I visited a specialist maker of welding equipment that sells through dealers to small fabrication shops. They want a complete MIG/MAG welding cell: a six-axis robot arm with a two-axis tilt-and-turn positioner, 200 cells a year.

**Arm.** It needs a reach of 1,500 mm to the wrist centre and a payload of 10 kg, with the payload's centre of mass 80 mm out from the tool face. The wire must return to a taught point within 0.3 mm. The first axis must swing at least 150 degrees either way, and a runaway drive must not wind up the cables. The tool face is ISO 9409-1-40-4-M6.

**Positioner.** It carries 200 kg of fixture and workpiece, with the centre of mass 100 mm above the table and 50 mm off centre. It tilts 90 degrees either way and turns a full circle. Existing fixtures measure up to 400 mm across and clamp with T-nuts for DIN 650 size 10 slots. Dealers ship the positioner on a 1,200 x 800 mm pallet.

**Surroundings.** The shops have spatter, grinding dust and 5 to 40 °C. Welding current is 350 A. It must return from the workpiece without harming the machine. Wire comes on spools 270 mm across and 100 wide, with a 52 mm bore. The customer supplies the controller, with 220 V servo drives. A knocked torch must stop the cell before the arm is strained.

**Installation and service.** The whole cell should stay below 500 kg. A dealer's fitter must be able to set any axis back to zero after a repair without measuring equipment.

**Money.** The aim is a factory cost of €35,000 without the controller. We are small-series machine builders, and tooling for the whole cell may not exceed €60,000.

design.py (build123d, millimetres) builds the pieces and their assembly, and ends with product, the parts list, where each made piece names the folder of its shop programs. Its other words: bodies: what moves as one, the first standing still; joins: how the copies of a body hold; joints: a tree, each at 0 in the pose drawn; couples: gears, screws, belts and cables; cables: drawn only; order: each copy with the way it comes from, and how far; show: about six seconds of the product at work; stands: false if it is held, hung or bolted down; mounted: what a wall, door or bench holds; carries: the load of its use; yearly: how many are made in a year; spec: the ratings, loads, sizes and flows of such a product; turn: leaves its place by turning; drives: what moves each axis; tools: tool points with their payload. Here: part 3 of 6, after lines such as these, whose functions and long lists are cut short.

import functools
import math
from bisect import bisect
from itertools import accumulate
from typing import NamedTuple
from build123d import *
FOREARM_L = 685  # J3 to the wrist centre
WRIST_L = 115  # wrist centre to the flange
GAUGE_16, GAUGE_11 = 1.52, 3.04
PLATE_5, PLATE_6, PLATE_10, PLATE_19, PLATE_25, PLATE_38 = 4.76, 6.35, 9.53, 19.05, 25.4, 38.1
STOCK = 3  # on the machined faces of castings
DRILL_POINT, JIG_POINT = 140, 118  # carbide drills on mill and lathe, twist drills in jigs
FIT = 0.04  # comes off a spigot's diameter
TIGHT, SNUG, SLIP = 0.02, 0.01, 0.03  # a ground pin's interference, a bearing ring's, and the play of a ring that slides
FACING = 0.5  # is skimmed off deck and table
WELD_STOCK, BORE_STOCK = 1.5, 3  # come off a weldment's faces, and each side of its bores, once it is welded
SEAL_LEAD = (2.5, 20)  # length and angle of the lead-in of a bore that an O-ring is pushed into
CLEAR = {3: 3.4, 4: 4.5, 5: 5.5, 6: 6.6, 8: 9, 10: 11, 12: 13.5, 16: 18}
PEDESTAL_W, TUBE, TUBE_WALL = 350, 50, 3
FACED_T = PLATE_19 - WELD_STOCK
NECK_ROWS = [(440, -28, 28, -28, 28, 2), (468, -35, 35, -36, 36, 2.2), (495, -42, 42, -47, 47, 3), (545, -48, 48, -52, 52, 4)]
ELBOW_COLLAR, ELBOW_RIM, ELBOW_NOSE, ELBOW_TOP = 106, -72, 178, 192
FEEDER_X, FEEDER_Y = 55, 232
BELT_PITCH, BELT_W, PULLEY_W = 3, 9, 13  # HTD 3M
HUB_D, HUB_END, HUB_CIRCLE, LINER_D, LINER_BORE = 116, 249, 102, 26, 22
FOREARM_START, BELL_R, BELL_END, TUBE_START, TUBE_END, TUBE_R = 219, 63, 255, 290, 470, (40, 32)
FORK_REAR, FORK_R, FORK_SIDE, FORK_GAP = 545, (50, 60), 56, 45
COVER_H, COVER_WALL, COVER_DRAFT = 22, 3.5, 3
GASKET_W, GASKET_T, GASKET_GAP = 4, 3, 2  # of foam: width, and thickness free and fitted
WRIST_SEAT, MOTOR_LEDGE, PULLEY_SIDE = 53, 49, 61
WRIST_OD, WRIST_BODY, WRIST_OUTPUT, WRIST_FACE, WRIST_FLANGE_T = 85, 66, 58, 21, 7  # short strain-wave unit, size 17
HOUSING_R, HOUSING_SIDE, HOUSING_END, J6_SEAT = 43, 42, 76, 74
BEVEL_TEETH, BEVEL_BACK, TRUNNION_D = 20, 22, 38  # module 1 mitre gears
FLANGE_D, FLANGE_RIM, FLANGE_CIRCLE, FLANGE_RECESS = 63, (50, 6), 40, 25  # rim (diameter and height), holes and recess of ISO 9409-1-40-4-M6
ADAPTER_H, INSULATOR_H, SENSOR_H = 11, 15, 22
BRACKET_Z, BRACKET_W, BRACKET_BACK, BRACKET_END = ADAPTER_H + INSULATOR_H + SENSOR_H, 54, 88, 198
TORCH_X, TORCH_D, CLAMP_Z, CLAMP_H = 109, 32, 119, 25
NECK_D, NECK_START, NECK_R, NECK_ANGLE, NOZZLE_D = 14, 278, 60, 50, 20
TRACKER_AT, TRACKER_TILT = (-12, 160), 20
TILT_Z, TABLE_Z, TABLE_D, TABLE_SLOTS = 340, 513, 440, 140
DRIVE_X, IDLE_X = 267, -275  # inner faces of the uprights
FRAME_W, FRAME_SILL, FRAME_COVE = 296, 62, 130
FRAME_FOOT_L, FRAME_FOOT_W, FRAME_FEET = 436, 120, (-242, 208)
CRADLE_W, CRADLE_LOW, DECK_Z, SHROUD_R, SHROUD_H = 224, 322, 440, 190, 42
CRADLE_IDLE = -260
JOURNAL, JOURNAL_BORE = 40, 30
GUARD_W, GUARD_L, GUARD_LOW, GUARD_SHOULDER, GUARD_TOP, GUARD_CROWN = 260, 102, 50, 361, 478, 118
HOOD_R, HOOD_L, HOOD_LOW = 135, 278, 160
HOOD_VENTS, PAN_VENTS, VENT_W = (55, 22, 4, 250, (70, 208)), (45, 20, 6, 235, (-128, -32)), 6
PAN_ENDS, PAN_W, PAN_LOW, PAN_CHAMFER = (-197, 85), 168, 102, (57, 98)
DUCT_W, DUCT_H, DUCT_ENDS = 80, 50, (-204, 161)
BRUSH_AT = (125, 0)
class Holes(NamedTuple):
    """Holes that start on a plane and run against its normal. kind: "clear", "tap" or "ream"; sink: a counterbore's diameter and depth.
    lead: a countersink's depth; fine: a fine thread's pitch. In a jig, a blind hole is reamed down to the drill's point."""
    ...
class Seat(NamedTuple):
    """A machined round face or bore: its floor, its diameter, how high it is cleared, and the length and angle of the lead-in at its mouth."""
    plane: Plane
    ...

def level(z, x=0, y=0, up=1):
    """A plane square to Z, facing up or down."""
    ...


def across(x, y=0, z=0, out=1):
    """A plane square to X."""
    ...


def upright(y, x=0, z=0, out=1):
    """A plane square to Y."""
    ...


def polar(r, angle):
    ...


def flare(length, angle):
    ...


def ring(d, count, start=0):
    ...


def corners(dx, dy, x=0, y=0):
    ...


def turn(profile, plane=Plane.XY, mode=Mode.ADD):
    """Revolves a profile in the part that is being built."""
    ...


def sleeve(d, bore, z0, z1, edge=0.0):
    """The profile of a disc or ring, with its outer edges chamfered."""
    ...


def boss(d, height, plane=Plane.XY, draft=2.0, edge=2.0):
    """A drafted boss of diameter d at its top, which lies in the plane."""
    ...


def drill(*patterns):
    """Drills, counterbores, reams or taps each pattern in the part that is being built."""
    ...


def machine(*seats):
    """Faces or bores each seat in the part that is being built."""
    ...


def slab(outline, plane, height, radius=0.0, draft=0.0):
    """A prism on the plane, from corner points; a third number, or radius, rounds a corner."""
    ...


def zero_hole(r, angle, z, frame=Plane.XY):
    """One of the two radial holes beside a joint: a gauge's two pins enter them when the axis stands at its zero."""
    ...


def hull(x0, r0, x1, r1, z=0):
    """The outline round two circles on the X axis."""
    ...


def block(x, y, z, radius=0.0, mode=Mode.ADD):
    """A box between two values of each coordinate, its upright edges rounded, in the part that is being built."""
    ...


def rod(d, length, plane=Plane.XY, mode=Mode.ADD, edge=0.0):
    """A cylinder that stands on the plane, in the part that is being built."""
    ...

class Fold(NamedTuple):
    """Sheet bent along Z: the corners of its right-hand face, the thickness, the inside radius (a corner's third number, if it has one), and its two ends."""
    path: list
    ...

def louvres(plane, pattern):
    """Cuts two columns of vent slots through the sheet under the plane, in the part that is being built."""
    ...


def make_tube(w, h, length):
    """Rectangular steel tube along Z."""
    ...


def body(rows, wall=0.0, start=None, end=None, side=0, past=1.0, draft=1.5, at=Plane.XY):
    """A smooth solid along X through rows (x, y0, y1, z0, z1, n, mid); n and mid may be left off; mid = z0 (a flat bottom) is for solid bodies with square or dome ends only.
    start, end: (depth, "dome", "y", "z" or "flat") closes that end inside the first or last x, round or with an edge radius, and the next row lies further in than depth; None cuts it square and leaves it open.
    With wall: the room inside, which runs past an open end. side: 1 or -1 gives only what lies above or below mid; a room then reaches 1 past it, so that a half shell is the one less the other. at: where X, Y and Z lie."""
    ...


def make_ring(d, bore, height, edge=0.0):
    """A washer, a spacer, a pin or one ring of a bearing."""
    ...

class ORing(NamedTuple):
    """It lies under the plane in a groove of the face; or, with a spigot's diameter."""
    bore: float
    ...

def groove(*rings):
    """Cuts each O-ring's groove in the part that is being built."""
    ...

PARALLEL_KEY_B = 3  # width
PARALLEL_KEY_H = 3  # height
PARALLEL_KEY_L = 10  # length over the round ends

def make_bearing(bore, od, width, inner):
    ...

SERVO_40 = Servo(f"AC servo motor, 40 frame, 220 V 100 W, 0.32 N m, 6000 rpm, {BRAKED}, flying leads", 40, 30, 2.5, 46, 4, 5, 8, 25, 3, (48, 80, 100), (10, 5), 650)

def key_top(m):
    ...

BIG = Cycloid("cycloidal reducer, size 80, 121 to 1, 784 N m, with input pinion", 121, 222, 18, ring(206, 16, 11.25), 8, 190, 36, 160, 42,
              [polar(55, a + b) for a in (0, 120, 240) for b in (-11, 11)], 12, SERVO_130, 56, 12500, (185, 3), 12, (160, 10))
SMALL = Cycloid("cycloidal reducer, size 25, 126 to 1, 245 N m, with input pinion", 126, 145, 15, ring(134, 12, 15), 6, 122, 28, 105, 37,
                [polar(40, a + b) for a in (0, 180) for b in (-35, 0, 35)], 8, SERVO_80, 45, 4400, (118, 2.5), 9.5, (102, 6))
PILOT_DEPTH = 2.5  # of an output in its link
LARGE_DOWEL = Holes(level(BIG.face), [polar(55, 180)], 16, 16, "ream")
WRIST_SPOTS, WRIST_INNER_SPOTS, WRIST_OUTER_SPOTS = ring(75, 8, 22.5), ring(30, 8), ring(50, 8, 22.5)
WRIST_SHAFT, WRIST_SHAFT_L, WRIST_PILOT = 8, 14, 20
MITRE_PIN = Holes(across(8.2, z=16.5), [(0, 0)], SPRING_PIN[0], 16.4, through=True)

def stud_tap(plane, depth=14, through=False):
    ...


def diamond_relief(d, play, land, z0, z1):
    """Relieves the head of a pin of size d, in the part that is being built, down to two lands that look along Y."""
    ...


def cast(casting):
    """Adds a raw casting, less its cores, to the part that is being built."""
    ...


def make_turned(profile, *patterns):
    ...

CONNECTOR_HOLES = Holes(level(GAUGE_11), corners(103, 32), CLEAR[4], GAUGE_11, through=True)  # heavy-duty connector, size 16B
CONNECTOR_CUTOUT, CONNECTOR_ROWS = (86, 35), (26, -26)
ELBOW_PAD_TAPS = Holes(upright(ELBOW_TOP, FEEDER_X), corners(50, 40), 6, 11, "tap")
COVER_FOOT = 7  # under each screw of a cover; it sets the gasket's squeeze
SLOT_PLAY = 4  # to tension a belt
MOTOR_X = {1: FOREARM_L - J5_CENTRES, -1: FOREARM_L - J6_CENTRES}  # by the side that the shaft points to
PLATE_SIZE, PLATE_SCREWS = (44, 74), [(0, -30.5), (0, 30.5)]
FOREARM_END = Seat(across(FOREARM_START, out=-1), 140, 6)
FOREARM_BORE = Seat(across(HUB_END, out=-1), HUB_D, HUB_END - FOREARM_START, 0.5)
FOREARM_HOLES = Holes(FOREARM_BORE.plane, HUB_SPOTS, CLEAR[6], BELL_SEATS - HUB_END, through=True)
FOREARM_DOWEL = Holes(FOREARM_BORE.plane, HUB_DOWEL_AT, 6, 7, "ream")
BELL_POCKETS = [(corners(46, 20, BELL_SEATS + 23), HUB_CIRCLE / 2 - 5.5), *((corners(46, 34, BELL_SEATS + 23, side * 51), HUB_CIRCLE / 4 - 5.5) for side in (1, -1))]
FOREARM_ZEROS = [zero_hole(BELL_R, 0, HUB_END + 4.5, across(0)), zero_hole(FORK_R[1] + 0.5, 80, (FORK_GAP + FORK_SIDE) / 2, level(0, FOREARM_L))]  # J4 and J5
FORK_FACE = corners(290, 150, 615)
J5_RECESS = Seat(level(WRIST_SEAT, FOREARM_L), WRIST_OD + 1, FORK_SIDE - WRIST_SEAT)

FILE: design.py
J5_BORE = Seat(level(FORK_GAP - 1, FOREARM_L), WRIST_BODY, WRIST_SEAT - FORK_GAP + 1, 0.5)
J5_TAPS = Holes(level(WRIST_SEAT, FOREARM_L), WRIST_SPOTS, 4, WRIST_SEAT - FORK_GAP, "tap", True)
# A retainer clamps the fork bearing's outer ring on a shoulder of the cheek. The trunnion slides in its inner ring, and comes out without it
FORK_RINGS, FORK_BALL, FORK_SHOULDER, RETAINER_NIP = (60, 78, 10), 5, FORK_GAP + 2, 0.04
FORK_BEARING = Seat(level(-FORK_SHOULDER, FOREARM_L, up=-1), FORK_RINGS[1], FORK_SIDE - FORK_SHOULDER, 0.5)
FORK_THROAT = Seat(level(1 - FORK_GAP, FOREARM_L, up=-1), FORK_RINGS[1] - 3, FORK_SHOULDER - FORK_GAP + 1)
RETAINER_TAPS = Holes(level(-FORK_SIDE, FOREARM_L, up=-1), ring(89, 6, 30), 3, 7, "tap")
# A split rubber bung grips the wrist's four leads where the tube ends, so that J4's twist spreads over the 0.37 m from the elbow's clamp
BUNG_D, BUNG_L, BUNG_X = 2 * (TUBE_R[1] - 6) + 1, 16, TUBE_END - 10
BUNG_HOLES = [(6, (8, -8)), (6, (-8, 8)), (4, (-8, -8)), (4, (8, 8))]
LEDGES = {side: corners(PLATE_SIZE[0] + SLOT_PLAY + 2, PLATE_SIZE[1] + 2, x) for side, x in MOTOR_X.items()}
LEDGE_TAPS = {side: Holes(level(side * MOTOR_LEDGE, x, up=side), PLATE_SCREWS, 4, 10, "tap", True) for side, x in MOTOR_X.items()}
COVER_SPOTS = [(x, side * y) for x, y in ((509, 19), (622, 47), (717, 40)) for side in (1, -1)]
COVER_TAPS = {side: Holes(level(side * FORK_SIDE, up=side), COVER_SPOTS, 3, 7, "tap") for side in (1, -1)}


def forearm_casting():
    fork = lambda z, more: hull(FORK_REAR, FORK_R[0] + more, FOREARM_L, FORK_R[1] + more, z)
    with BuildPart() as raw:
        turn([(0, FOREARM_START - STOCK), (BELL_R, FOREARM_START - STOCK), (BELL_R, BELL_END, 20), (TUBE_R[0], TUBE_START - 4, 30), (TUBE_R[1], TUBE_END), (0, TUBE_END)], across(0))
        add(body([(*r, 0) for r in NECK_ROWS]))
        for side in (1, -1):
            add(Solid.make_loft([fork(0, 2), fork(side * (FORK_SIDE + STOCK), 0)], True))
    with BuildPart() as room:
        turn([(0, 190), (75, 190), (75, FOREARM_START - STOCK), (HUB_D / 2 - STOCK, FOREARM_START - STOCK), (HUB_D / 2 - STOCK, HUB_END - STOCK), (TUBE_R[0] - 6, HUB_END - STOCK, 3),
              (TUBE_R[0] - 6, TUBE_START - 6), (TUBE_R[1] - 6, TUBE_END), (TUBE_R[1] - 6, 520), (0, 520)], across(0))
        add(slab([(512, -28), (535, -42), (596, -42), (614, -24), (614, 24), (596, 42), (535, 42), (512, 28)], level(-39), 78, 8))
        block((MOTOR_X[-1] - 23, MOTOR_X[1] + 25), (-24, 24), (-80, 80), 4)
        block((MOTOR_X[-1] - 32, MOTOR_X[-1]), (-11.5, 11.5), (-80, 80), 3)  # for the motor's leads
    with BuildPart() as gap:
        add(slab([(770, -80), (770, 80), (590, 80), (596, 62), (618, 34), (626, 15), (626, -15), (618, -34), (596, -62), (590, -80)], level(-FORK_GAP), 2 * FORK_GAP, 4))
    return raw.part, [room.part, gap.part]


def make_forearm():
    with BuildPart() as forearm:
        cast(forearm_casting())
        for side in (1, -1):
            add(slab(FORK_FACE, level(side * FORK_SIDE), side * 20), mode=Mode.SUBTRACT)
            add(slab(LEDGES[side], level(side * MOTOR_LEDGE), side * 20, 4.75), mode=Mode.SUBTRACT)
            add([slab(outline, level(side * floor), side * 50, 4.75) for outline, floor in BELL_POCKETS], mode=Mode.SUBTRACT)
        machine(FOREARM_END, FOREARM_BORE, J5_RECESS, J5_BORE, FORK_BEARING, FORK_THROAT)
        drill(J5_TAPS, RETAINER_TAPS, *LEDGE_TAPS.values(), *COVER_TAPS.values(), FOREARM_HOLES, FOREARM_DOWEL, *FOREARM_ZEROS)
    return forearm.part


def make_lead_bung():
    return make_turned(sleeve(BUNG_D, 0, 0, BUNG_L, 1.5), *(Holes(level(BUNG_L), [spot], d - 0.3, BUNG_L, through=True) for d, spot in BUNG_HOLES))


COVER_SEAT, COVER_BOSS = 4, 14
RETAINER_T, RETAINER_STEP = 4, FORK_SHOULDER + FORK_RINGS[2] - RETAINER_NIP - FORK_SIDE
RETAINER = [(FORK_RINGS[1] / 2 + 0.2, 0), *sleeve(97, FORK_RINGS[1] - 4, 0, RETAINER_T, 0.3)[1:], (FORK_RINGS[1] / 2 - 2, RETAINER_STEP), (FORK_RINGS[1] / 2 + 0.2, RETAINER_STEP)]
RETAINER_HOLES = Holes(level(RETAINER_T), RETAINER_TAPS.spots, CLEAR[3], RETAINER_T, through=True)
RETAINER_NOTCHES = [Seat(level(0, x - FOREARM_L, y), COVER_BOSS + 3, RETAINER_T) for x, y in COVER_SPOTS[-2:]]  # round the cover's bosses
COVER_HOLES = Holes(level(COVER_SEAT), COVER_SPOTS, CLEAR[3], COVER_SEAT + GASKET_GAP, through=True)


def make_fork_bearing(inner):
    bore, od, width = FORK_RINGS
    play = 0 if inner else 0.1
    with BuildPart() as bearing_ring:
        add(make_bearing(bore, od, width, inner))
        add(Pos(0, 0, (width - FORK_BALL - play) / 2) * make_ring((bore + od) / 2 + play, bore + 2, FORK_BALL + play), mode=Mode.ADD if inner else Mode.SUBTRACT)
    return bearing_ring.part


def make_bearing_retainer():
    with BuildPart() as retainer:
        turn(RETAINER)
        machine(*RETAINER_NOTCHES)
        drill(RETAINER_HOLES)
    return retainer.part


def wrist_cover_casting():
    """Its rim lies on z = 0; a foot under each screw stands on the fork, and sets the gasket's squeeze."""
    def shell(less, z0, z1, radius):
        less += z0 * math.tan(math.radians(COVER_DRAFT))
        rim = Face(hull(FORK_REAR, FORK_R[0] - less, FOREARM_L, FORK_R[1] - less, z0))
        dome = Solid.extrude_taper(rim, (0, 0, z1 - z0), COVER_DRAFT)
        return dome.fillet(radius, dome.edges().group_by(Axis.Z)[-1])

    feet = [boss(COVER_FOOT, GASKET_GAP + 1, level(-GASKET_GAP, x, y, -1), 3, 0.3) for x, y in COVER_SPOTS]
    with BuildPart() as raw:
        add(shell(0, 0, COVER_H, 9))
        add([boss(8, 20, level(COVER_SEAT, x, y, -1), 2, 0.5) for x, y in COVER_SPOTS], mode=Mode.SUBTRACT)
        add(feet)
    with BuildPart() as room:
        add(shell(COVER_WALL, -15, COVER_H - COVER_WALL, 5.5))
        add([boss(COVER_BOSS, 24, level(0, x, y, -1), 3, 0.5) for x, y in COVER_SPOTS] + feet, mode=Mode.SUBTRACT)
    return raw.part, [room.part]


def make_wrist_cover():
    with BuildPart() as cover:
        cast(wrist_cover_casting())
        drill(COVER_HOLES)
    return cover.part


def make_wrist_gasket():
    with BuildSketch() as opening:
        add(Face(hull(FORK_REAR, FORK_R[0] - GASKET_W, FOREARM_L, FORK_R[1] - GASKET_W)))
        with Locations(COVER_SPOTS):
            Circle(COVER_BOSS / 2, mode=Mode.SUBTRACT)
        offset(amount=-1.5)
        offset(amount=1.5)
    with BuildPart() as gasket:
        with BuildSketch():
            add(Face(hull(FORK_REAR, FORK_R[0], FOREARM_L, FORK_R[1])))
            add(opening.sketch, mode=Mode.SUBTRACT)
            with Locations(COVER_SPOTS):
                Circle(COVER_FOOT / 2 + 0.4, mode=Mode.SUBTRACT)
        extrude(amount=GASKET_T, dir=(0, 0, 1))
    return gasket.part


WRIST_MOTOR_TAPS = Holes(level(PLATE_5), [(-y, x) for x, y in SERVO_40.spots], 4, PLATE_5, "tap", True)


def make_motor_plate():  # slotted to tension its belt
    with BuildPart() as plate:
        with BuildSketch():
            RectangleRounded(*PLATE_SIZE, 5)
            Circle(SERVO_40.pilot / 2 + 0.1, mode=Mode.SUBTRACT)
            with Locations(PLATE_SCREWS):
                SlotCenterToCenter(SLOT_PLAY, CLEAR[4], mode=Mode.SUBTRACT)
        extrude(amount=PLATE_5)
        drill(WRIST_MOTOR_TAPS)
    return plate.part


# ---------------------------------------------------------------- wrist: J5 on Z, J6 on X

J5_OUT, HOUSING_BOSS, HOUSING_FLOOR = WRIST_SEAT - WRIST_FACE, 44, 22
HOUSING_RELIEF = Seat(level(J5_OUT + 3), WRIST_BODY + 2, HOUSING_SIDE - J5_OUT - 3, 0.5)
HOUSING_PILOT = Seat(level(J5_OUT), WRIST_OUTPUT, 3, 0.5)
HOUSING_HOLES = Holes(level(J5_OUT), WRIST_INNER_SPOTS, CLEAR[4], J5_OUT - HOUSING_FLOOR, through=True)
HOUSING_BOSS_FACE = Seat(level(-HOUSING_BOSS, up=-1), 80, 5)
HOUSING_BORE = Seat(level(HOUSING_FLOOR, up=-1), TRUNNION_D, HOUSING_FLOOR + HOUSING_BOSS, *SEAL_LEAD)
TRUNNION_SPOTS = ring(49, 4, 45)
HOUSING_TRUNNION_TAPS = Holes(HOUSING_BOSS_FACE.plane, TRUNNION_SPOTS, 4, 10, "tap")
HOUSING_END_FACE = Seat(across(HOUSING_END), 104, 5)
HOUSING_J6_SEAT = Seat(across(J6_SEAT), WRIST_OD, HOUSING_END - J6_SEAT, 0.3)
# Both outer rings slide in, with a spacer between them; a wave washer holds the three against the reducer's back, where the mitre gears' thrust goes
WAVE_GAP, WAVE_WASHER = 1.5, (27.5, 22, 0.3, 1.7)  # it is 3 high when free
HOUSING_BEARINGS = Seat(across(BEVEL_BACK - WAVE_GAP), 28 + SLIP, J6_SEAT - BEVEL_BACK + WAVE_GAP, 0.5)
HOUSING_THROAT = Seat(across(12), 23, BEVEL_BACK - WAVE_GAP - 12)
HOUSING_DATUM = Seat(level(J5_OUT + 1, up=-1), 18, J5_OUT + 1 - HOUSING_FLOOR)  # bored with the trunnion's seat; the reducer's pilot is centred on it
HOUSING_ZEROS = [zero_hole(HOUSING_R - 0.5, 80, 26), zero_hole(42, 90, 62, across(0))]  # J5 and J6
HOUSING_J6_TAPS = Holes(across(J6_SEAT), WRIST_SPOTS, 4, 10, "tap")

# The mitre gears run in grease. O-rings under both reducers and on the trunnion, and a lip seal on the cross shaft, close their chamber
HOUSING_SEAL, TRUNNION_SEAL, CROSS_SEAL = ORing(38, 1.5, level(0)), ORing(35.5, 1.5, level(HOUSING_BOSS - 6), TRUNNION_D), (WRIST_SHAFT, 18, 5)
HOUSING_SEALS = [HOUSING_SEAL._replace(plane=seat.plane) for seat in (HOUSING_PILOT, HOUSING_J6_SEAT)]
HOUSING_PORTS = [Holes(upright(side * HOUSING_R, out=side), [(0, 0)], 6, HOUSING_R - TRUNNION_D / 2, "tap", True) for side in (1, -1)]


def wrist_housing_casting():
    with BuildPart() as raw:
        turn([(0, -HOUSING_BOSS - STOCK), (32.5, -HOUSING_BOSS - STOCK), (33, -HOUSING_SIDE), (HOUSING_R - 1, -HOUSING_SIDE, 5), (HOUSING_R, 0), (HOUSING_R - 1, HOUSING_SIDE, 5), (0, HOUSING_SIDE)])
        turn([(0, 0), (38, 0), (41.5, 40, 60), (41.5, 62, 20), (46, 72), (46, HOUSING_END + STOCK), (0, HOUSING_END + STOCK)], across(0))
    with BuildPart() as core:
        turn([(0, -70), (16, -70), (16, HOUSING_FLOOR - STOCK, 4), (0, HOUSING_FLOOR - STOCK)])
        turn([(0, 0), (10, 0), (10, HOUSING_END + STOCK), (52, HOUSING_END + STOCK), (52, 100), (0, 100)], across(0))
    return raw.part, [core.part]


def make_wrist_housing():
    with BuildPart() as housing:
        cast(wrist_housing_casting())
        machine(HOUSING_RELIEF, HOUSING_PILOT, HOUSING_BOSS_FACE, HOUSING_BORE, HOUSING_END_FACE, HOUSING_J6_SEAT, HOUSING_BEARINGS, HOUSING_THROAT, HOUSING_DATUM)
        drill(HOUSING_HOLES, HOUSING_TRUNNION_TAPS, HOUSING_J6_TAPS, *HOUSING_ZEROS, *HOUSING_PORTS)
        groove(*HOUSING_SEALS)
    return housing.part


# Trunnion and bevel shafts, with Z outward from the wrist centre
TRUNNION_END = PULLEY_SIDE - 3
CROSS_SEAT, FORK_JOURNAL, J6_JOURNAL = (22 - SNUG) / 2, (FORK_RINGS[0] - SLIP) / 2, (12 + SNUG) / 2  # radii, for bearings 608, 6812 and 6001
SEAL_SEAT, SEAL_SHOULDER = CROSS_SEAL[1] / 2, BEVEL_BACK + 14
TRUNNION = [(11.3, BEVEL_BACK), (TRUNNION_D / 2 - 0.5, BEVEL_BACK), ((TRUNNION_D - FIT) / 2, BEVEL_BACK + 1.5), ((TRUNNION_D - FIT) / 2, HOUSING_BOSS), (29.5, HOUSING_BOSS), (FORK_JOURNAL, HOUSING_BOSS + 1.5),
            (FORK_JOURNAL, TRUNNION_END - 0.5), (29.5, TRUNNION_END), (11.3, TRUNNION_END), (CROSS_SEAT, TRUNNION_END - 0.3), (CROSS_SEAT, TRUNNION_END - 7), (9, TRUNNION_END - 7), (9, TRUNNION_END - 9),
            (7.5, TRUNNION_END - 9), (7.5, SEAL_SHOULDER), (SEAL_SEAT, SEAL_SHOULDER), (SEAL_SEAT, BEVEL_BACK + 8), (SEAL_SEAT + 0.4, BEVEL_BACK + 7), (CROSS_SEAT, BEVEL_BACK + 7), (CROSS_SEAT, BEVEL_BACK + 0.3)]
TRUNNION_JACKS = Holes(level(TRUNNION_END), ring(49, 2), 4, TRUNNION_END - HOUSING_BOSS, "tap", True)  # two of its own screws push it off here
TRUNNION_HOLES = Holes(level(TRUNNION_END), TRUNNION_SPOTS, CLEAR[4], TRUNNION_END - HOUSING_BOSS, through=True, sink=(7.5, 5))
CROSS_SHAFT = sleeve(WRIST_SHAFT, 0, 9, PULLEY_SIDE + PULLEY_W, 0.4)
SHAFT_PIN = MITRE_PIN._replace(plane=across(WRIST_SHAFT / 2, z=MITRE_PIN.plane.origin.Z), depth=WRIST_SHAFT)
# Keyways: their floor's distance from the axis, and their ends. J6's is a slot through the socket's wall, which its bearing closes
# The cross shaft has the 3 mm key of the motors' 8 mm shafts, so that all wrist pulleys have the same bore
KEYWAY_R = 1.2
CROSS_KEYWAY = (key_top(SERVO_40) - PARALLEL_KEY_H, PULLEY_SIDE + 1, PULLEY_SIDE + 1 + PARALLEL_KEY_L)
J6_KEYWAY = (WRIST_SHAFT / 2 - 1, J6_SEAT - WRIST_SHAFT_L, J6_SEAT + 2)
J6_SHAFT = [(0, 9), (3.6, 9), (4, 9.4), (4, BEVEL_BACK), (5.6, BEVEL_BACK), (J6_JOURNAL, BEVEL_BACK + 0.4), (J6_JOURNAL, BEVEL_BACK + 8), (8.25, BEVEL_BACK + 8), (8.25, J6_SEAT - 8),
            (J6_JOURNAL, J6_SEAT - 8), (J6_JOURNAL, J6_SEAT - 0.9), (5.6, J6_SEAT - 0.5), (0, J6_SEAT - 0.5)]
J6_SOCKET = Holes(level(J6_SEAT - 0.5), [(0, 0)], WRIST_SHAFT, WRIST_SHAFT_L + 1, "ream")
J6_SPACER = sleeve(27.8, 24, BEVEL_BACK + 8, J6_SEAT - 8, 0.3)


def make_wrist_trunnion():
    with BuildPart() as trunnion:
        turn(TRUNNION)
        groove(TRUNNION_SEAL)
        drill(TRUNNION_HOLES, TRUNNION_JACKS)
    return trunnion.part


def keyway_outline(keyway):
    floor, start, end = keyway
    return across(floor), corners(PARALLEL_KEY_B, end - start, 0, (start + end) / 2)


def make_keyed(profile, keyway, *patterns):
    plane, outline = keyway_outline(keyway)
    with BuildPart() as shaft:
        turn(profile)
        add(slab(outline, plane, 10, KEYWAY_R), mode=Mode.SUBTRACT)
        drill(SHAFT_PIN, *patterns)
    return shaft.part


def make_cross_shaft():
    return make_keyed(CROSS_SHAFT, CROSS_KEYWAY)


def make_j6_shaft():
    return make_keyed(J6_SHAFT, J6_KEYWAY, J6_SOCKET)


def make_j6_spacer():
    return make_turned(J6_SPACER)


RING_Z = J6_SEAT + WRIST_FLANGE_T
WRIST_RING = [(WRIST_OD / 2 + 0.2, HOUSING_END + 0.5), (48.5, HOUSING_END + 0.5), (49, HOUSING_END + 1), (49, RING_Z + 2), (46, RING_Z + 6), (WRIST_BODY / 2 + 0.2, RING_Z + 6), (WRIST_BODY / 2 + 0.2, RING_Z), (WRIST_OD / 2 + 0.2, RING_Z)]
WRIST_RING_HOLES = Holes(level(RING_Z + 6), WRIST_SPOTS, CLEAR[4], 6, through=True)
FLANGE_T = WRIST_L - RING_Z - WRIST_FACE
TOOL_FLANGE = [(0, -FLANGE_T - 2.5), (WRIST_PILOT / 2 - 0.5, -FLANGE_T - 2.5), ((WRIST_PILOT - FIT) / 2, -FLANGE_T - 2), ((WRIST_PILOT - FIT) / 2, -FLANGE_T), *sleeve(FLANGE_D, FLANGE_RIM[0], -FLANGE_T, -FLANGE_RIM[1], 0.5)[1:],
               *sleeve(FLANGE_RIM[0], FLANGE_RECESS + 1, -FLANGE_RIM[1], 0, 0.5)[3:],
               (FLANGE_RECESS / 2, -0.5), (FLANGE_RECESS / 2, -5), (0, -5)]
# The heads of its own screws pass the rim in eight notches, and lie flush with the rim's foot
FLANGE_HOLES = Holes(level(0), WRIST_OUTER_SPOTS, CLEAR[4], FLANGE_T, through=True, sink=(7.5, FLANGE_RIM[1] + 4))
FLANGE_TAPS = Holes(level(0), ring(FLANGE_CIRCLE, 4, 45), 6, FLANGE_T, "tap", True)
FLANGE_DOWEL = Holes(level(0), [(FLANGE_CIRCLE / 2, 0)], 6, 7, "ream")
FLANGE_ZERO = zero_hole(FLANGE_D / 2, -90, -(FLANGE_T + FLANGE_RIM[1]) / 2)


def make_wrist_ring():
    return make_turned(WRIST_RING, WRIST_RING_HOLES)


def make_tool_flange():
    return make_turned(TOOL_FLANGE, FLANGE_HOLES, FLANGE_TAPS, FLANGE_DOWEL, FLANGE_ZERO)


# ---------------------------------------------------------------- torch: Z from the flange toward the work, +X toward the torch

ADAPTER = [(0, -4), (FLANGE_RECESS / 2 - 0.5, -4), ((FLANGE_RECESS - FIT) / 2, -3.5), ((FLANGE_RECESS - FIT) / 2, 0), *sleeve(FLANGE_D + 3, 0, 0, ADAPTER_H, 0.5)[1:]]
ADAPTER_HOLES = Holes(level(ADAPTER_H), FLANGE_TAPS.spots, CLEAR[6], ADAPTER_H, through=True, sink=(11, 6.5))
ADAPTER_DOWEL = Holes(level(ADAPTER_H), FLANGE_DOWEL.spots, 6, ADAPTER_H, "ream", True)
ADAPTER_TAPS = Holes(level(ADAPTER_H), ring(50, 4, 75), 5, ADAPTER_H, "tap", True)
# No screw passes right through the insulator: one set holds it to the adapter, another holds the sensor to it
INSULATOR, SENSOR_SPOTS, SENSOR_FOOT = sleeve(68, 20, 0, INSULATOR_H, 1), ring(50, 4, 30), 6
INSULATOR_HOLES = Holes(level(INSULATOR_H), ADAPTER_TAPS.spots, CLEAR[5], INSULATOR_H, through=True, sink=(11, 9))
INSULATOR_TAPS = Holes(level(INSULATOR_H), SENSOR_SPOTS, 5, INSULATOR_H, "tap", True)
# The sensor's flange sits on a sprung ball seat. At 15 N m it tips, by up to 8 degrees, and opens the stop circuit; spring and switch stay undrawn
SENSOR_CASE_H, SENSOR_BALL, SENSOR_PIVOT, SENSOR_NECK, SENSOR_TIP = 15, 39, 8, 34, 8
SENSOR_THREADS = Holes(level(SENSOR_H), ring(24, 4, 45), 5, 12, "tap")
# Two dowels locate each joint from the adapter to the clamp; none passes through the insulator. The clamp's pair stands on into the torch's keyway
TORCH_DOWEL, DOWEL_OUT, TORCH_KEYWAY = (4, 16), 6, 2
# Where metal meets metal, at both ends of the bracket, one of the pair is a diamond pin, which takes up 0.05 of error in their pitch
DIAMOND_HEAD, DIAMOND_PLAY, DIAMOND_LAND = 7, 0.02, 0.8
DIAMOND_TIGHT = 0.01  # of an m6 shank in its reamed hole
FLANGE_DOWEL_L, FLANGE_DOWEL_HEAD = 16, 9.5  # the spigot centres the adapter, so the flange's dowel has a diamond head too, and only holds it from turning


def torch_dowels(plane, spots, depth, through=False):
    return Holes(plane, spots, TORCH_DOWEL[0], depth, "ream", through, point=JIG_POINT)


ADAPTER_PINS = torch_dowels(level(ADAPTER_H), ring(52, 2, 101), ADAPTER_H, True)
SENSOR_PINS = torch_dowels(level(0, up=-1), ring(52, 2, -11), TORCH_DOWEL[1] - DOWEL_OUT)
INSULATOR_PINS = [torch_dowels(level(0, up=-1), ring(52, 2, -101), DOWEL_OUT + 0.5), torch_dowels(level(INSULATOR_H), ring(52, 2, 11), DOWEL_OUT + 0.5)]
FLANGE_PINS = torch_dowels(level(SENSOR_H), ring(24, 2), DOWEL_OUT + 0.5)
BRACKET_ARM, BRACKET_LEG = 14, 23
BRACKET_OUTLINE = [(-26, BRACKET_Z), (BRACKET_BACK, BRACKET_Z, 12), (BRACKET_BACK, BRACKET_END), (BRACKET_BACK - BRACKET_LEG, BRACKET_END),
                   (BRACKET_BACK - BRACKET_LEG, BRACKET_Z + BRACKET_ARM, 16), (-26, BRACKET_Z + BRACKET_ARM)]
BRACKET_HOLES = Holes(level(BRACKET_Z, up=-1), SENSOR_THREADS.spots, CLEAR[5], BRACKET_ARM, through=True)
CLAMP_SPOTS, CLAMP_BACK, CLAMP_FRONT, CLAMP_SLIT = [(-15, 0), (15, 0)], BRACKET_BACK - TORCH_X, 20, 4
BRACKET_CLAMP_HOLES = Holes(across(BRACKET_BACK - BRACKET_LEG, z=CLAMP_Z + CLAMP_H / 2, out=-1), CLAMP_SPOTS, CLEAR[5], BRACKET_LEG, through=True)
CLAMP_PINS = torch_dowels(across(CLAMP_BACK, z=CLAMP_H / 2, out=-1), [(0, -7), (0, 7)], -CLAMP_BACK - TORCH_D / 2, True)
CLAMP_PIN_OUT = CLAMP_PINS.depth + TORCH_KEYWAY - 0.2
BRACKET_PINS = [torch_dowels(level(BRACKET_Z, up=-1), FLANGE_PINS.spots, BRACKET_ARM, True),
                torch_dowels(across(BRACKET_BACK, z=CLAMP_Z + CLAMP_H / 2), CLAMP_PINS.spots, TORCH_DOWEL[1] - CLAMP_PIN_OUT)]
TRACKER_PLATE_SPOTS = [(BRACKET_BACK - BRACKET_LEG / 2, z) for z in (100, 175)]
BRACKET_PLATE_TAPS = Holes(upright(BRACKET_W / 2), [(x, -z) for x, z in TRACKER_PLATE_SPOTS], 5, 12, "tap")
CLAMP_OUTLINE = [(CLAMP_BACK, -20, 1), (CLAMP_FRONT, -20, 16), (CLAMP_FRONT, 30, 3), (CLAMP_BACK, 30, 3)]
CLAMP_TAPS = Holes(across(CLAMP_BACK, z=CLAMP_H / 2, out=-1), CLAMP_SPOTS, 5, 8.5, "tap")
PINCH_HOLE = Holes(across(CLAMP_FRONT, 23, CLAMP_H / 2), [(0, 0)], CLEAR[5], CLAMP_FRONT, through=True, sink=(9.5, 6))
PINCH_TAP = Holes(across(-CLAMP_SLIT / 2, 23, CLAMP_H / 2), [(0, 0)], 5, -CLAMP_BACK - CLAMP_SLIT / 2, "tap", True)
TRACKER = Pos(TRACKER_AT[0], BRACKET_W / 2, TRACKER_AT[1]) * Rot(90, 0, 0) * Rot(0, 0, TRACKER_TILT)
TRACKER_SIZE = (88, 56, 44)
TRACKER_THREADS = Holes(level(0, up=-1), [(-24, 10), (24, 10)], 4, 8, "tap")
TRACKER_SPOTS = [(p.X, p.Z) for p in ((TRACKER * place).position for place in TRACKER_THREADS.places)]
TRACKER_PLATE_HOLES = [Holes(level(PLATE_6), spots, CLEAR[d], PLATE_6, through=True) for spots, d in ((TRACKER_PLATE_SPOTS, 5), (TRACKER_SPOTS, 4))]


def make_diamond_pin(d, length, head_length):
    """Its shank stands on z = 0; its head's lands look along Y."""
    shank, head, neck = (d + DIAMOND_TIGHT) / 2, (d - DIAMOND_PLAY) / 2, length - head_length
    with BuildPart() as pin:
        turn([(0, 0), (shank - 0.4, 0), (shank, 0.4), (shank, neck), (head, neck), (head, length - 1), (head - 0.5, length), (0, length)])
        diamond_relief(d, DIAMOND_PLAY, DIAMOND_LAND, neck, length)
    return pin.part


def make_torch_adapter():
    return make_turned(ADAPTER, ADAPTER_HOLES, ADAPTER_TAPS, ADAPTER_DOWEL, ADAPTER_PINS)


def make_torch_insulator():
    return make_turned(INSULATOR, INSULATOR_HOLES, INSULATOR_TAPS, *INSULATOR_PINS)


def make_collision_sensor():
    with BuildPart() as sensor:
        turn([(0, 0), (32, 0), (32, SENSOR_CASE_H - 3), (30.5, SENSOR_CASE_H), (0, SENSOR_CASE_H)])
        rod(12, 14, upright(24, 4, 7), edge=1)  # the lead's gland
        with Locations((0, 0, SENSOR_PIVOT)):
            Sphere(SENSOR_BALL / 2 + 0.05, -22, mode=Mode.SUBTRACT, align=None)
        drill(SENSOR_PINS, Holes(level(SENSOR_CASE_H), SENSOR_SPOTS, CLEAR[5], SENSOR_CASE_H, through=True, sink=(9.5, SENSOR_CASE_H - SENSOR_FOOT)))
    return sensor.part


def make_sensor_flange():
    with BuildPart() as flange:
        with Locations((0, 0, SENSOR_PIVOT)):
            Sphere(SENSOR_BALL / 2, -13, 15, align=None)
        rod(SENSOR_NECK, SENSOR_H - SENSOR_PIVOT, level(SENSOR_PIVOT))
        drill(SENSOR_THREADS, FLANGE_PINS)
    return flange.part


def make_torch_bracket():
    with BuildPart() as bracket:
        add(slab(BRACKET_OUTLINE, Plane.XZ.offset(-BRACKET_W / 2), BRACKET_W))
        drill(BRACKET_HOLES, BRACKET_CLAMP_HOLES, BRACKET_PLATE_TAPS, *BRACKET_PINS)
    return bracket.part


def make_torch_clamp():
    """A slit collar; the torch's axis is Z."""
    with BuildPart() as clamp:
        add(slab(CLAMP_OUTLINE, Plane.XY, CLAMP_H))
        rod(TORCH_D, CLAMP_H, mode=Mode.SUBTRACT)
        block((-CLAMP_SLIT / 2, CLAMP_SLIT / 2), (0, 31), (0, CLAMP_H), mode=Mode.SUBTRACT)
        drill(CLAMP_TAPS, CLAMP_PINS, PINCH_HOLE, PINCH_TAP)
    return clamp.part


def make_tracker_plate():
    """X is the torch's X, Y its Z."""
    with BuildPart() as plate:
        add(slab([(-32, 66), (BRACKET_BACK - 2, 66), (BRACKET_BACK - 2, BRACKET_END), (20, BRACKET_END), (-46, 160), (-32, 122)], Plane.XY, PLATE_6, 6))
        with BuildSketch():
            with Locations((0, 96), (34, 96)):
                SlotOverall(36, 12, 90)
        extrude(amount=PLATE_6, mode=Mode.SUBTRACT)
        drill(*TRACKER_PLATE_HOLES)
    return plate.part


def make_seam_tracker():
    l, h, w = TRACKER_SIZE
    with BuildPart() as tracker:
        block((-l / 2, l / 2), (-h / 2, h / 2), (0, w), 7)
        block((-6, -4), (-h, h), (w - 1.5, w), mode=Mode.SUBTRACT)
        block((-30, 30), (h / 2 - 2, h), (10, w - 10), mode=Mode.SUBTRACT)  # the window
        rod(12, 14, upright(-h / 2 + 1, 26, w / 2, -1), edge=1)
        drill(TRACKER_THREADS)
    return tracker.part


def make_spatter_shield():
    l, h, w = TRACKER_SIZE
    with BuildPart() as shield:
        add(slab([(-l / 2, -18), (-l / 2, 18), (-l / 2 - 18, 22), (-l / 2 - 22, -12)], level(4), w - 8, 1))
    return shield.part


TORCH_REAR, TORCH_SHOULDER = CLAMP_Z - 14, CLAMP_Z + CLAMP_H
SLEEVE_D, SLEEVE_BORE, SLEEVE_R, SLEEVE_HEADING = 31, 22.4, 90, 63


def make_torch_body():
    r, key = TORCH_D / 2, TORCH_DOWEL[0] / 2 + 0.01
    with BuildPart() as torch:
        turn([(0, TORCH_REAR), (r - 0.5, TORCH_REAR), (r, TORCH_REAR + 0.5), (r, TORCH_SHOULDER), (19, TORCH_SHOULDER), (19, 204), (15, 206), (15, 218), (20, 220), (20, 232), (12, 246), (15, 247), (15, 260), (0, 260)])
        block((-r, TORCH_KEYWAY - r), (-key, key), (TORCH_REAR, TORCH_SHOULDER - 1), mode=Mode.SUBTRACT)
    return torch.part


def make_torch_sleeve():
    """The cable's bend guard: it leaves the torch along its axis, and makes a quarter turn."""
    with BuildPart() as guard:
        with BuildSketch(level(TORCH_REAR)):
            Circle(SLEEVE_D / 2)
            Circle(SLEEVE_BORE / 2, mode=Mode.SUBTRACT)
        revolve(axis=Axis((*polar(SLEEVE_R, SLEEVE_HEADING), TORCH_REAR), (*polar(1, SLEEVE_HEADING - 90), 0)), revolution_arc=90)
    return guard.part


NECK_BEND = (TORCH_X - NECK_R * (1 - math.cos(math.radians(NECK_ANGLE))), 0, NECK_START + NECK_R * math.sin(math.radians(NECK_ANGLE)))
NECK_WAY = Vector(-math.sin(math.radians(NECK_ANGLE)), 0, math.cos(math.radians(NECK_ANGLE)))
WIRE_TIP = Vector(NECK_BEND) + NECK_WAY * (NECK_BEND[0] / -NECK_WAY.X)  # on the axis of J6
NOZZLE_L = 56
NOZZLE = Plane(WIRE_TIP - NECK_WAY * NOZZLE_L, z_dir=NECK_WAY)


def make_torch_neck():
    with BuildPart() as neck:
        with BuildLine():
            Line((TORCH_X, 0, 260), (TORCH_X, 0, NECK_START))
            TangentArc((TORCH_X, 0, NECK_START), NECK_BEND, tangent=(0, 0, 1))
            Line(NECK_BEND, NOZZLE.origin)
        with BuildSketch(level(260, TORCH_X)):
            Circle(NECK_D / 2)
        sweep()
    return neck.part


def make_torch_nozzle():
    r = NOZZLE_D / 2
    return make_turned([(0, 0), (r - 1, 0), (r, 1), (r, 34), (r - 2, 48), (r - 3.5, 48), (r - 3.5, 20), (3, 20), (3, 46), (0.6, 47), (0.6, NOZZLE_L), (0, NOZZLE_L)])


# ---------------------------------------------------------------- wire feeder: X forward, Y up from its sole, Z sideways

FEEDER_L, FEEDER_H, FEEDER_W, FEEDER_SHIFT = 222, 212, 140, 8
FEEDER_SPOTS = corners(70, 162)
FEEDER_RISE = FEEDER_Y - ELBOW_TOP
FEEDER_BRACKET = Fold([(-92, FEEDER_RISE - GAUGE_11), (-46, FEEDER_RISE - GAUGE_11), (-46, 0), (46, 0), (46, FEEDER_RISE - GAUGE_11), (92, FEEDER_RISE - GAUGE_11)], GAUGE_11, 3, (-76, 112))
FEEDER_HOLES = Holes(upright(FEEDER_RISE), [(v, u) for u, v in FEEDER_SPOTS], CLEAR[6], GAUGE_11, through=True)
FEEDER_FRONT, WIRE_Y = FEEDER_SHIFT + FEEDER_L / 2, 60
FEEDER_INLET, FEEDER_OUTLET = (20, 16), (20, -35)  # where the sensors' lead passes the rear wall, and leaves into its hose


def make_feeder_bracket():
    """Bent along Z, which is the forearm's direction."""
    with BuildPart() as bracket:
        add(FEEDER_BRACKET.solid())
        drill(FEEDER_HOLES, Holes(upright(GAUGE_11), [(v, u) for u, v in ELBOW_PAD_TAPS.spots], CLEAR[6], GAUGE_11, through=True))
    return bracket.part


def make_feeder_case():
    rear, w = FEEDER_FRONT - FEEDER_L, FEEDER_W / 2
    with BuildPart() as case:
        add(slab([(3, -w, 8), (FEEDER_H, -w, 42), (FEEDER_H, w, 42), (3, w, 8)], across(rear), FEEDER_L))
        fillet(case.edges().group_by(Axis.X)[0] + case.edges().group_by(Axis.X)[-1], 6)
        add(slab(corners(140, 184), upright(0), 4, 10))
        block((rear + 4, FEEDER_FRONT - 4), (14, 166), (-w + 4, w - 4), mode=Mode.SUBTRACT)
        block((rear + 12, FEEDER_FRONT - 12), (16, 164), (w - 5, w + 1), 6, Mode.SUBTRACT)  # the door's opening
        turn([(0, -1), (46, -1), (44, 4), (34, 4), (33, 2), (18, 2), (16, 5), (0, 5)], across(FEEDER_FRONT, 152))
        turn([(0, -8), (24, -8), (24, 22), (19, 26), (15, 70), (0, 70)], across(FEEDER_FRONT, WIRE_Y))  # torch connector
        rod(22, 20, across(FEEDER_FRONT - 2, *FEEDER_OUTLET), edge=2)
        rod(12, 12, across(rear + 2, *FEEDER_INLET, -1), edge=2)
        rod(12, 6, across(FEEDER_FRONT - 2, 16, 48), edge=1)  # the gas test button
        for y, z, d in ((WIRE_Y, 0, 14), (30, -35, 30)):  # wire inlet, and the supply's socket
            rod(d, 16, across(rear + 2, y, z, -1), edge=2)
        drill(Holes(upright(4), FEEDER_SPOTS, CLEAR[6], 4, through=True),
              Holes(across(rear - 10, *FEEDER_INLET, -1), [(0, 0)], 5.5, 14, through=True), Holes(across(FEEDER_FRONT + 18, *FEEDER_OUTLET), [(0, 0)], 8, 22, through=True))
    return case.part


def make_feeder_door():
    rear, w = FEEDER_FRONT - FEEDER_L, FEEDER_W / 2
    with BuildPart() as door:
        block((rear + 8, FEEDER_FRONT - 8), (12, 168), (w, w + 3), 9)
        for y in (70, 140):  # hinges
            rod(8, 22, upright(y, rear + 9, w + 4))
    return door.part


def make_feeder_latch():
    with BuildPart() as latch:
        block((46, 74), (24, 88), (FEEDER_W / 2 + 3, FEEDER_W / 2 + 11), 9)
    return latch.part


def make_feeder_drive():  # drive plate, four rolls, gear motor and gas valve
    with BuildPart() as drive:
        block((-60, FEEDER_FRONT - 14), (14, 120), (-20, -10), 4)
        block((30, 80), (10, 24), (-20, -10), 4, Mode.SUBTRACT)
        for x, y in corners(56, 37, 20, WIRE_Y):
            rod(36, 20, level(-10, x, y), edge=1)
        rod(64, 44, level(-64, 20, 92), edge=3)
        rod(14, 46, upright(100, 80, -6), edge=2)
        block((-84, -56), (14, 50), (-45, -15), 3)
    return drive.part


# ---------------------------------------------------------------- positioner frame; the uprights lie flat, X across and Y up from the tilt axis

FRAME_LOW = PLATE_19 - TILT_Z
SEAT_T = PLATE_19 - FACING
# Frame and cradle are welded first. Each then has the seats at both its ends faced and bored in line, and the holes round them drilled from those seats
UPRIGHT_FACE, UPRIGHT_BORE = Seat(level(FACED_T), BIG.od + 2, WELD_STOCK), Seat(level(0), BIG.body, FACED_T, *SEAL_LEAD)
UPRIGHT_RING_TAPS = Holes(level(FACED_T), BIG.spots, 8, FACED_T, "tap", True)
UPRIGHT_FLANGE_TAPS = Holes(level(FACED_T), ring(212, 4, 45), 8, FACED_T, "tap", True)
UPRIGHT_HOLDS = Holes(level(PLATE_19), ring(246, 4, 45), 7, PLATE_19, through=True)  # hold it for milling
UNIT_FACE, UNIT_BORE = Seat(level(FACED_T), 174, WELD_STOCK), Seat(level(0), 96, FACED_T)
# The tilt motor's leads cross the frame in a pipe, out of the spatter
LEAD_WAY, PIPE_D, PIPE_WALL, PIPE_OUT = (86, 68), 30, 2, 5
PIPE_L = DRIVE_X - IDLE_X + 2 * (PLATE_19 + PIPE_OUT)
PIPE_HOLE = Holes(level(PLATE_19), [(-LEAD_WAY[0], LEAD_WAY[1] - TILT_Z)], PIPE_D + 0.3, PLATE_19, through=True)
TILT_ZERO = Holes(level(PLATE_19), [(88, 30)], 8, PLATE_19, "ream", True)  # a pin passes idle upright and cradle at the tilt's zero
FRAME_CLAMP = stud_tap(level(PLATE_19, -44, -122), PLATE_19, True)  # for the turning motor's leads
RETURN_CLAMP = stud_tap(level(PLATE_19, 0, -175), PLATE_19, True)  # for the return lead
UNIT_TAPS = Holes(level(FACED_T), corners(102, 102), 12, FACED_T, "tap", True)  # four-bolt flange bearing, pattern of UCF208
FRAME_EARTH = Holes(level(PLATE_19, -20, -210), [(0, 0)], 5, 8, "tap")
GUARD_OUTLINE = [(-GUARD_W / 2, GUARD_LOW), (GUARD_W / 2, GUARD_LOW), (GUARD_W / 2, GUARD_SHOULDER), (GUARD_CROWN / 2, GUARD_TOP), (-GUARD_CROWN / 2, GUARD_TOP), (-GUARD_W / 2, GUARD_SHOULDER)]


def make_drive_upright():
    w = FRAME_W / 2
    with BuildPart() as plate:
        with BuildSketch():
            Circle(w)
            Rectangle(FRAME_W, -FRAME_LOW, align=(Align.CENTER, Align.MAX))
            with Locations((0, -160)):
                SlotOverall(170, 56, mode=Mode.SUBTRACT)
        extrude(amount=PLATE_19)
        machine(UPRIGHT_FACE, UPRIGHT_BORE)
        drill(UPRIGHT_RING_TAPS, UPRIGHT_FLANGE_TAPS, UPRIGHT_HOLDS, PIPE_HOLE)
    return plate.part


def make_idle_upright():
    w, top = GUARD_W / 2 + 6, GUARD_TOP + 5 - TILT_Z
    right = [(FRAME_W / 2, FRAME_LOW), (FRAME_W / 2, -150, 20), (w, -110, 20), (w, GUARD_SHOULDER + 2 - TILT_Z, 20), (GUARD_CROWN / 2 + 3, top, 20)]
    with BuildPart() as plate:
        add(slab(right + [(-p[0], *p[1:]) for p in right[::-1]], Plane.XY, PLATE_19))
        machine(UNIT_FACE, UNIT_BORE)
        drill(UNIT_TAPS, FRAME_EARTH, FRAME_CLAMP, RETURN_CLAMP, PIPE_HOLE, TILT_ZERO)
    return plate.part


def make_lead_pipe():
    return make_turned(sleeve(PIPE_D, PIPE_D - 2 * PIPE_WALL, 0, PIPE_L))


def make_frame_side():
    """X along the tilt axis, Y up."""
    top, feet = FRAME_SILL + FRAME_COVE + 10, (FRAME_FEET[0] + FRAME_FOOT_W / 2 + 2, FRAME_FEET[1] - FRAME_FOOT_W / 2 - 2)
    with BuildPart() as side:
        add(slab([(IDLE_X, PLATE_19), (feet[0], PLATE_19), (feet[0], 4), (feet[1], 4), (feet[1], PLATE_19), (DRIVE_X, PLATE_19), (DRIVE_X, top), (DRIVE_X - 14, top),
                  (DRIVE_X - 14, FRAME_SILL, FRAME_COVE), (IDLE_X + 14, FRAME_SILL, FRAME_COVE), (IDLE_X + 14, top), (IDLE_X, top)], Plane.XY, PLATE_38))
    return side.part


FOOT_TAPS = Holes(level(PLATE_19), [(0, side * (FRAME_FOOT_L / 2 - 32)) for side in (1, -1)], 16, PLATE_19, "tap", True)  # for levelling screws
FOOT_ANCHORS = Holes(level(PLATE_19), [(8, -50), (8, 50)], CLEAR[16], PLATE_19, through=True)


def make_frame_foot(drive):
    w, l = FRAME_FOOT_W / 2, FRAME_FOOT_L / 2
    heel = DRIVE_X + PLATE_19 + 8 - FRAME_FEET[1]
    outer = [(w, -l, 30), (w, -FRAME_W / 2 - 30), (heel, -FRAME_W / 2 - 5), (heel, FRAME_W / 2 + 5), (w, FRAME_W / 2 + 30), (w, l, 30)] if drive else [(w, -l, 10), (w, l, 10)]
    with BuildPart() as foot:
        add(slab([*outer, (-w, l, 30 if drive else 10), (-w, -l, 30 if drive else 10)], Plane.XY, PLATE_19))
        drill(FOOT_TAPS, FOOT_ANCHORS)
    return foot.part


def make_drive_foot():
    return make_frame_foot(True)


def make_idle_foot():
    return make_frame_foot(False)


LEVELLING = 8  # travel; the frame is then shimmed and anchored


def make_levelling_screw():
    with BuildPart() as screw:
        turn([(0, -PLATE_19), (8, -PLATE_19), (8, LEVELLING), (30, LEVELLING), (30, LEVELLING + 8), (0, LEVELLING + 8)])
        with BuildSketch(level(LEVELLING + 8)):
            RegularPolygon(33, 8)
        extrude(amount=24)
        chamfer(screw.edges().group_by(Axis.Z)[-1], 4)
    return screw.part


DUCT_L, DUCT_X = DUCT_ENDS[1] - DUCT_ENDS[0], FRAME_FEET[0] - FRAME_FOOT_W / 2 - DUCT_W / 2 - 0.5
DUCT_INLET = Holes(upright(DUCT_H / 2, z=DUCT_ENDS[1]), [(0, 0)], 25, TUBE_WALL, through=True)
DUCT_ANCHORS = Holes(DUCT_INLET.plane, [(0, -90), (0, 90)], 9, DUCT_H, through=True)


def make_cable_duct():
    with BuildPart() as duct:
        add(make_tube(DUCT_W, DUCT_H, DUCT_L))
        drill(DUCT_INLET, DUCT_ANCHORS)
    return duct.part


LUG_SIZE = (24, 30)
LUG_TAP = Holes(level(PLATE_10, LUG_SIZE[0] / 2 + 2), [(0, 0)], 5, PLATE_10, "tap", True)


def make_guard_lug():
    with BuildPart() as lug:
        add(slab([(0, -LUG_SIZE[1] / 2), (LUG_SIZE[0], -LUG_SIZE[1] / 2, 5), (LUG_SIZE[0], LUG_SIZE[1] / 2, 5), (0, LUG_SIZE[1] / 2)], Plane.XY, PLATE_10))
        drill(LUG_TAP)
    return lug.part


# Guards: X across, Y up from the floor, Z away from the upright
GUARD_LUGS, HOOD_LUGS = (85, 235, 340), (190, 300)
GUARD = Fold(GUARD_OUTLINE[1:] + GUARD_OUTLINE[:1], GAUGE_16, 13, (0, GUARD_L))  # the corners are round enough to be rolled
HOOD_CORNERS = [(HOOD_R, TILT_Z + HOOD_R, HOOD_R - 4), (-HOOD_R, TILT_Z + HOOD_R, HOOD_R - 4)]
HOOD = Fold([(HOOD_R, HOOD_LOW), *HOOD_CORNERS, (-HOOD_R, HOOD_LOW)], GAUGE_16, 2, (0, HOOD_L))


def guard_side(side, half, y):
    """The plane of a guard's side at that height; its X points away from the upright."""
    return Plane((side * half, y, 0), (0, 0, 1), (side, 0, 0))


def guard_slope(side):
    low, high = (Vector(side * x, y) for x, y in GUARD_OUTLINE[2:4])
    return Plane(low + (high - low) * 0.75, (0, 0, 1), (high - low).cross(Vector(0, 0, side)))


GUARD_SCREWS = [guard_side(side, GUARD_W / 2, y) for y in GUARD_LUGS for side in (1, -1)] + [guard_slope(side) for side in (1, -1)]
HOOD_SCREWS = [guard_side(side, HOOD_R, y) for y in HOOD_LUGS for side in (1, -1)]
# The connector stands on a plate that is welded to the upright and takes two of the guard's screws
SOCKET_SCREWS, SOCKET_Z = GUARD_SCREWS[1:4:2], 58
SOCKET_PLATE = guard_side(-1, GUARD_W / 2 - GAUGE_16 - PLATE_10, sum(GUARD_LUGS[:2]) / 2)
SOCKET_FACE = Plane(Pos(SOCKET_Z, 0, PLATE_10) * Rot(0, 0, 90))
SOCKET_TAPS = Holes(SOCKET_FACE, CONNECTOR_HOLES.spots, 4, PLATE_10, "tap", True)
SOCKET_LUG_TAPS = LUG_TAP._replace(spots=[(0, side * (GUARD_LUGS[1] - GUARD_LUGS[0]) / 2) for side in (1, -1)])


def make_socket_plate():
    half = (GUARD_LUGS[1] - GUARD_LUGS[0] + LUG_SIZE[1]) / 2
    with BuildPart() as plate:
        add(slab([(0, -half), (SOCKET_Z + 34, -half, 5), (SOCKET_Z + 34, half, 5), (0, half)], Plane.XY, PLATE_10))
        add(slab(corners(*CONNECTOR_CUTOUT), SOCKET_FACE, -PLATE_10, 2), mode=Mode.SUBTRACT)
        drill(SOCKET_TAPS, SOCKET_LUG_TAPS)
    return plate.part


def guard_holes(screws):
    return [Holes(plane, [(LUG_TAP.plane.origin.X, 0)], CLEAR[6], GAUGE_16, through=True) for plane in screws]


def make_idle_guard():
    with BuildPart() as guard:
        add(GUARD.solid())
        add(slab(corners(2 * (SOCKET_Z + 25), 122), SOCKET_PLATE.offset(PLATE_10 - 1), 4, 6), mode=Mode.SUBTRACT)
        drill(*guard_holes(GUARD_SCREWS))
    return guard.part


def make_motor_hood():
    with BuildPart() as hood:
        add(HOOD.solid())
        for half in (HOOD_R, GAUGE_16 - HOOD_R):
            louvres(guard_side(-1, half, 0), HOOD_VENTS)
        drill(*guard_holes(HOOD_SCREWS))
    return hood.part


def make_sheet(outline, radius=0.0):
    with BuildPart() as sheet:
        add(slab(outline, Plane.XY, GAUGE_16, radius))
    return sheet.part


def make_guard_end():
    return make_sheet([*GUARD_OUTLINE[:2], *((x, y, GUARD.r + GAUGE_16) for x, y in GUARD_OUTLINE[2:])])


def make_hood_end():
    return make_sheet([(HOOD_R, HOOD_LOW), *((x, y, r + GAUGE_16) for x, y, r in HOOD_CORNERS), (-HOOD_R, HOOD_LOW)])


def motor_flange(c, wall, od):
    """The cup between a plate of that thickness and the motor; Z as the reducer's."""
    floor, m, mouth = -c.depth - 2, c.motor, c.body + 2 * flare(*SEAL_LEAD)
    return [(m.pilot / 2 + 0.5, -c.motor_at), *sleeve(od, mouth, -c.motor_at, -wall, 1)[1:], (c.body / 2, -wall - SEAL_LEAD[0]), (c.body / 2, floor), (m.pilot / 2, floor), (m.pilot / 2, 0.5 - c.motor_at)]

def flange_holes(c, wall, taps, ports):
    face = level(-c.motor_at, up=-1)
    return Holes(face, taps.spots, CLEAR[taps.d], c.motor_at - wall, through=True), c.motor_taps(face), c.ports(face, ports)


TILT_FLANGE, TILT_FLANGE_HOLES = motor_flange(BIG, FACED_T, 230), flange_holes(BIG, FACED_T, UPRIGHT_FLANGE_TAPS, 90)


def make_tilt_flange():
    return make_turned(TILT_FLANGE, *TILT_FLANGE_HOLES)


# ---------------------------------------------------------------- cradle and table

CRADLE_DRIVE = DRIVE_X + WELD_STOCK - BIG.face + PILOT_DEPTH  # outer face of the driven end
CRADLE_ENDS = (CRADLE_IDLE + PLATE_19, CRADLE_DRIVE - PLATE_19)
CRADLE_IN = CRADLE_W / 2 - PLATE_10
DECK_END, SHROUD_X = 172, math.sqrt(SHROUD_R ** 2 - CRADLE_IN ** 2)
DISC_PILOT = Seat(level(PLATE_19 - PILOT_DEPTH), BIG.output, PILOT_DEPTH, 0.5)
# Six screws of 70 kN on hardened washers hold the disc on the reducer: it slips at 3,400 N m, against a peak of 1,950. A dowel keeps its zero
DISC_HOLES = Holes(level(0, up=-1), BIG.out_spots, CLEAR[12], PLATE_19 - PILOT_DEPTH, through=True)
DISC_DOWEL, DISC_WASHER = LARGE_DOWEL._replace(plane=DISC_PILOT.plane, depth=DISC_HOLES.depth, through=True, lead=0.5), (20, 13, 2.5)
# The cradle has too little end room to slide off that dowel, so the dowel is drawn out first, by its thread (ISO 8735)
TILT_DOWEL_D, TILT_DOWEL_L = LARGE_DOWEL.d + DIAMOND_TIGHT, 2 * LARGE_DOWEL.depth  # m6, like the diamond pins
TILT_DOWEL_THREAD = Holes(level(TILT_DOWEL_L), [(0, 0)], 8, 16, "tap")
DISC_VENTS = Holes(level(PLATE_19), ring(200, 4, 90), 9, PLATE_19, through=True)  # hold it for milling
END_FACE, END_BORE = Seat(level(FACED_T), 92, WELD_STOCK), Seat(level(0), JOURNAL, FACED_T, 0.5)  # for the idle trunnion
END_TAPS = Holes(level(FACED_T), ring(72, 6), 8, FACED_T, "tap", True)
END_HOLDS = Holes(level(PLATE_19), ring(130, 2), 7, PLATE_19, through=True)  # hold it for milling
DECK_FACE, DECK_BORE = Seat(level(SEAT_T), SMALL.od + 6, FACING), Seat(level(0), SMALL.body, SEAT_T, *SEAL_LEAD)
DECK_RING_TAPS = Holes(level(PLATE_19), SMALL.spots, 6, PLATE_19, "tap", True)
DECK_FLANGE_TAPS = Holes(level(PLATE_19), ring(140, 4, 0), 6, PLATE_19, "tap", True)
PAN_LIP, PAN_TOP, PAN_HOLE = 26, DECK_Z - PLATE_19, 40
DECK_PAN_TAPS = Holes(level(0, up=-1), corners(PAN_ENDS[1] - PAN_ENDS[0] + PAN_LIP + 4, 110, sum(PAN_ENDS) / 2), 5, PLATE_19, "tap", True)
HOLDER_SPOTS = [(0, -32), (0, 32)]
DECK_BRUSH_TAPS = Holes(level(PLATE_19, *BRUSH_AT), HOLDER_SPOTS, 6, 10, "tap")
TERMINAL_AT = (162, 74)  # the terminal of the brush's lead
DECK_TERMINAL_TAP = stud_tap(level(0, *TERMINAL_AT, -1), PLATE_19, True)
DECK_CLAMPS = [stud_tap(level(0, -112, y, -1), PLATE_19, True) for y in (-24, 30)]  # for the turning motor's leads and the return lead
DECK_EYE_TAP = Holes(level(PLATE_19), [(-218, 0)], 16, PLATE_19, "tap", True)  # for a lifting eye
TURN_ZERO = Holes(level(PLATE_19), [polar(165, 160)], 8, PLATE_19, "ream", True)  # a pin passes table and deck at the table's zero
SIDE_TAP = Holes(level(PLATE_10), [(-120, DECK_Z + 22)], 8, PLATE_10, "tap", True)
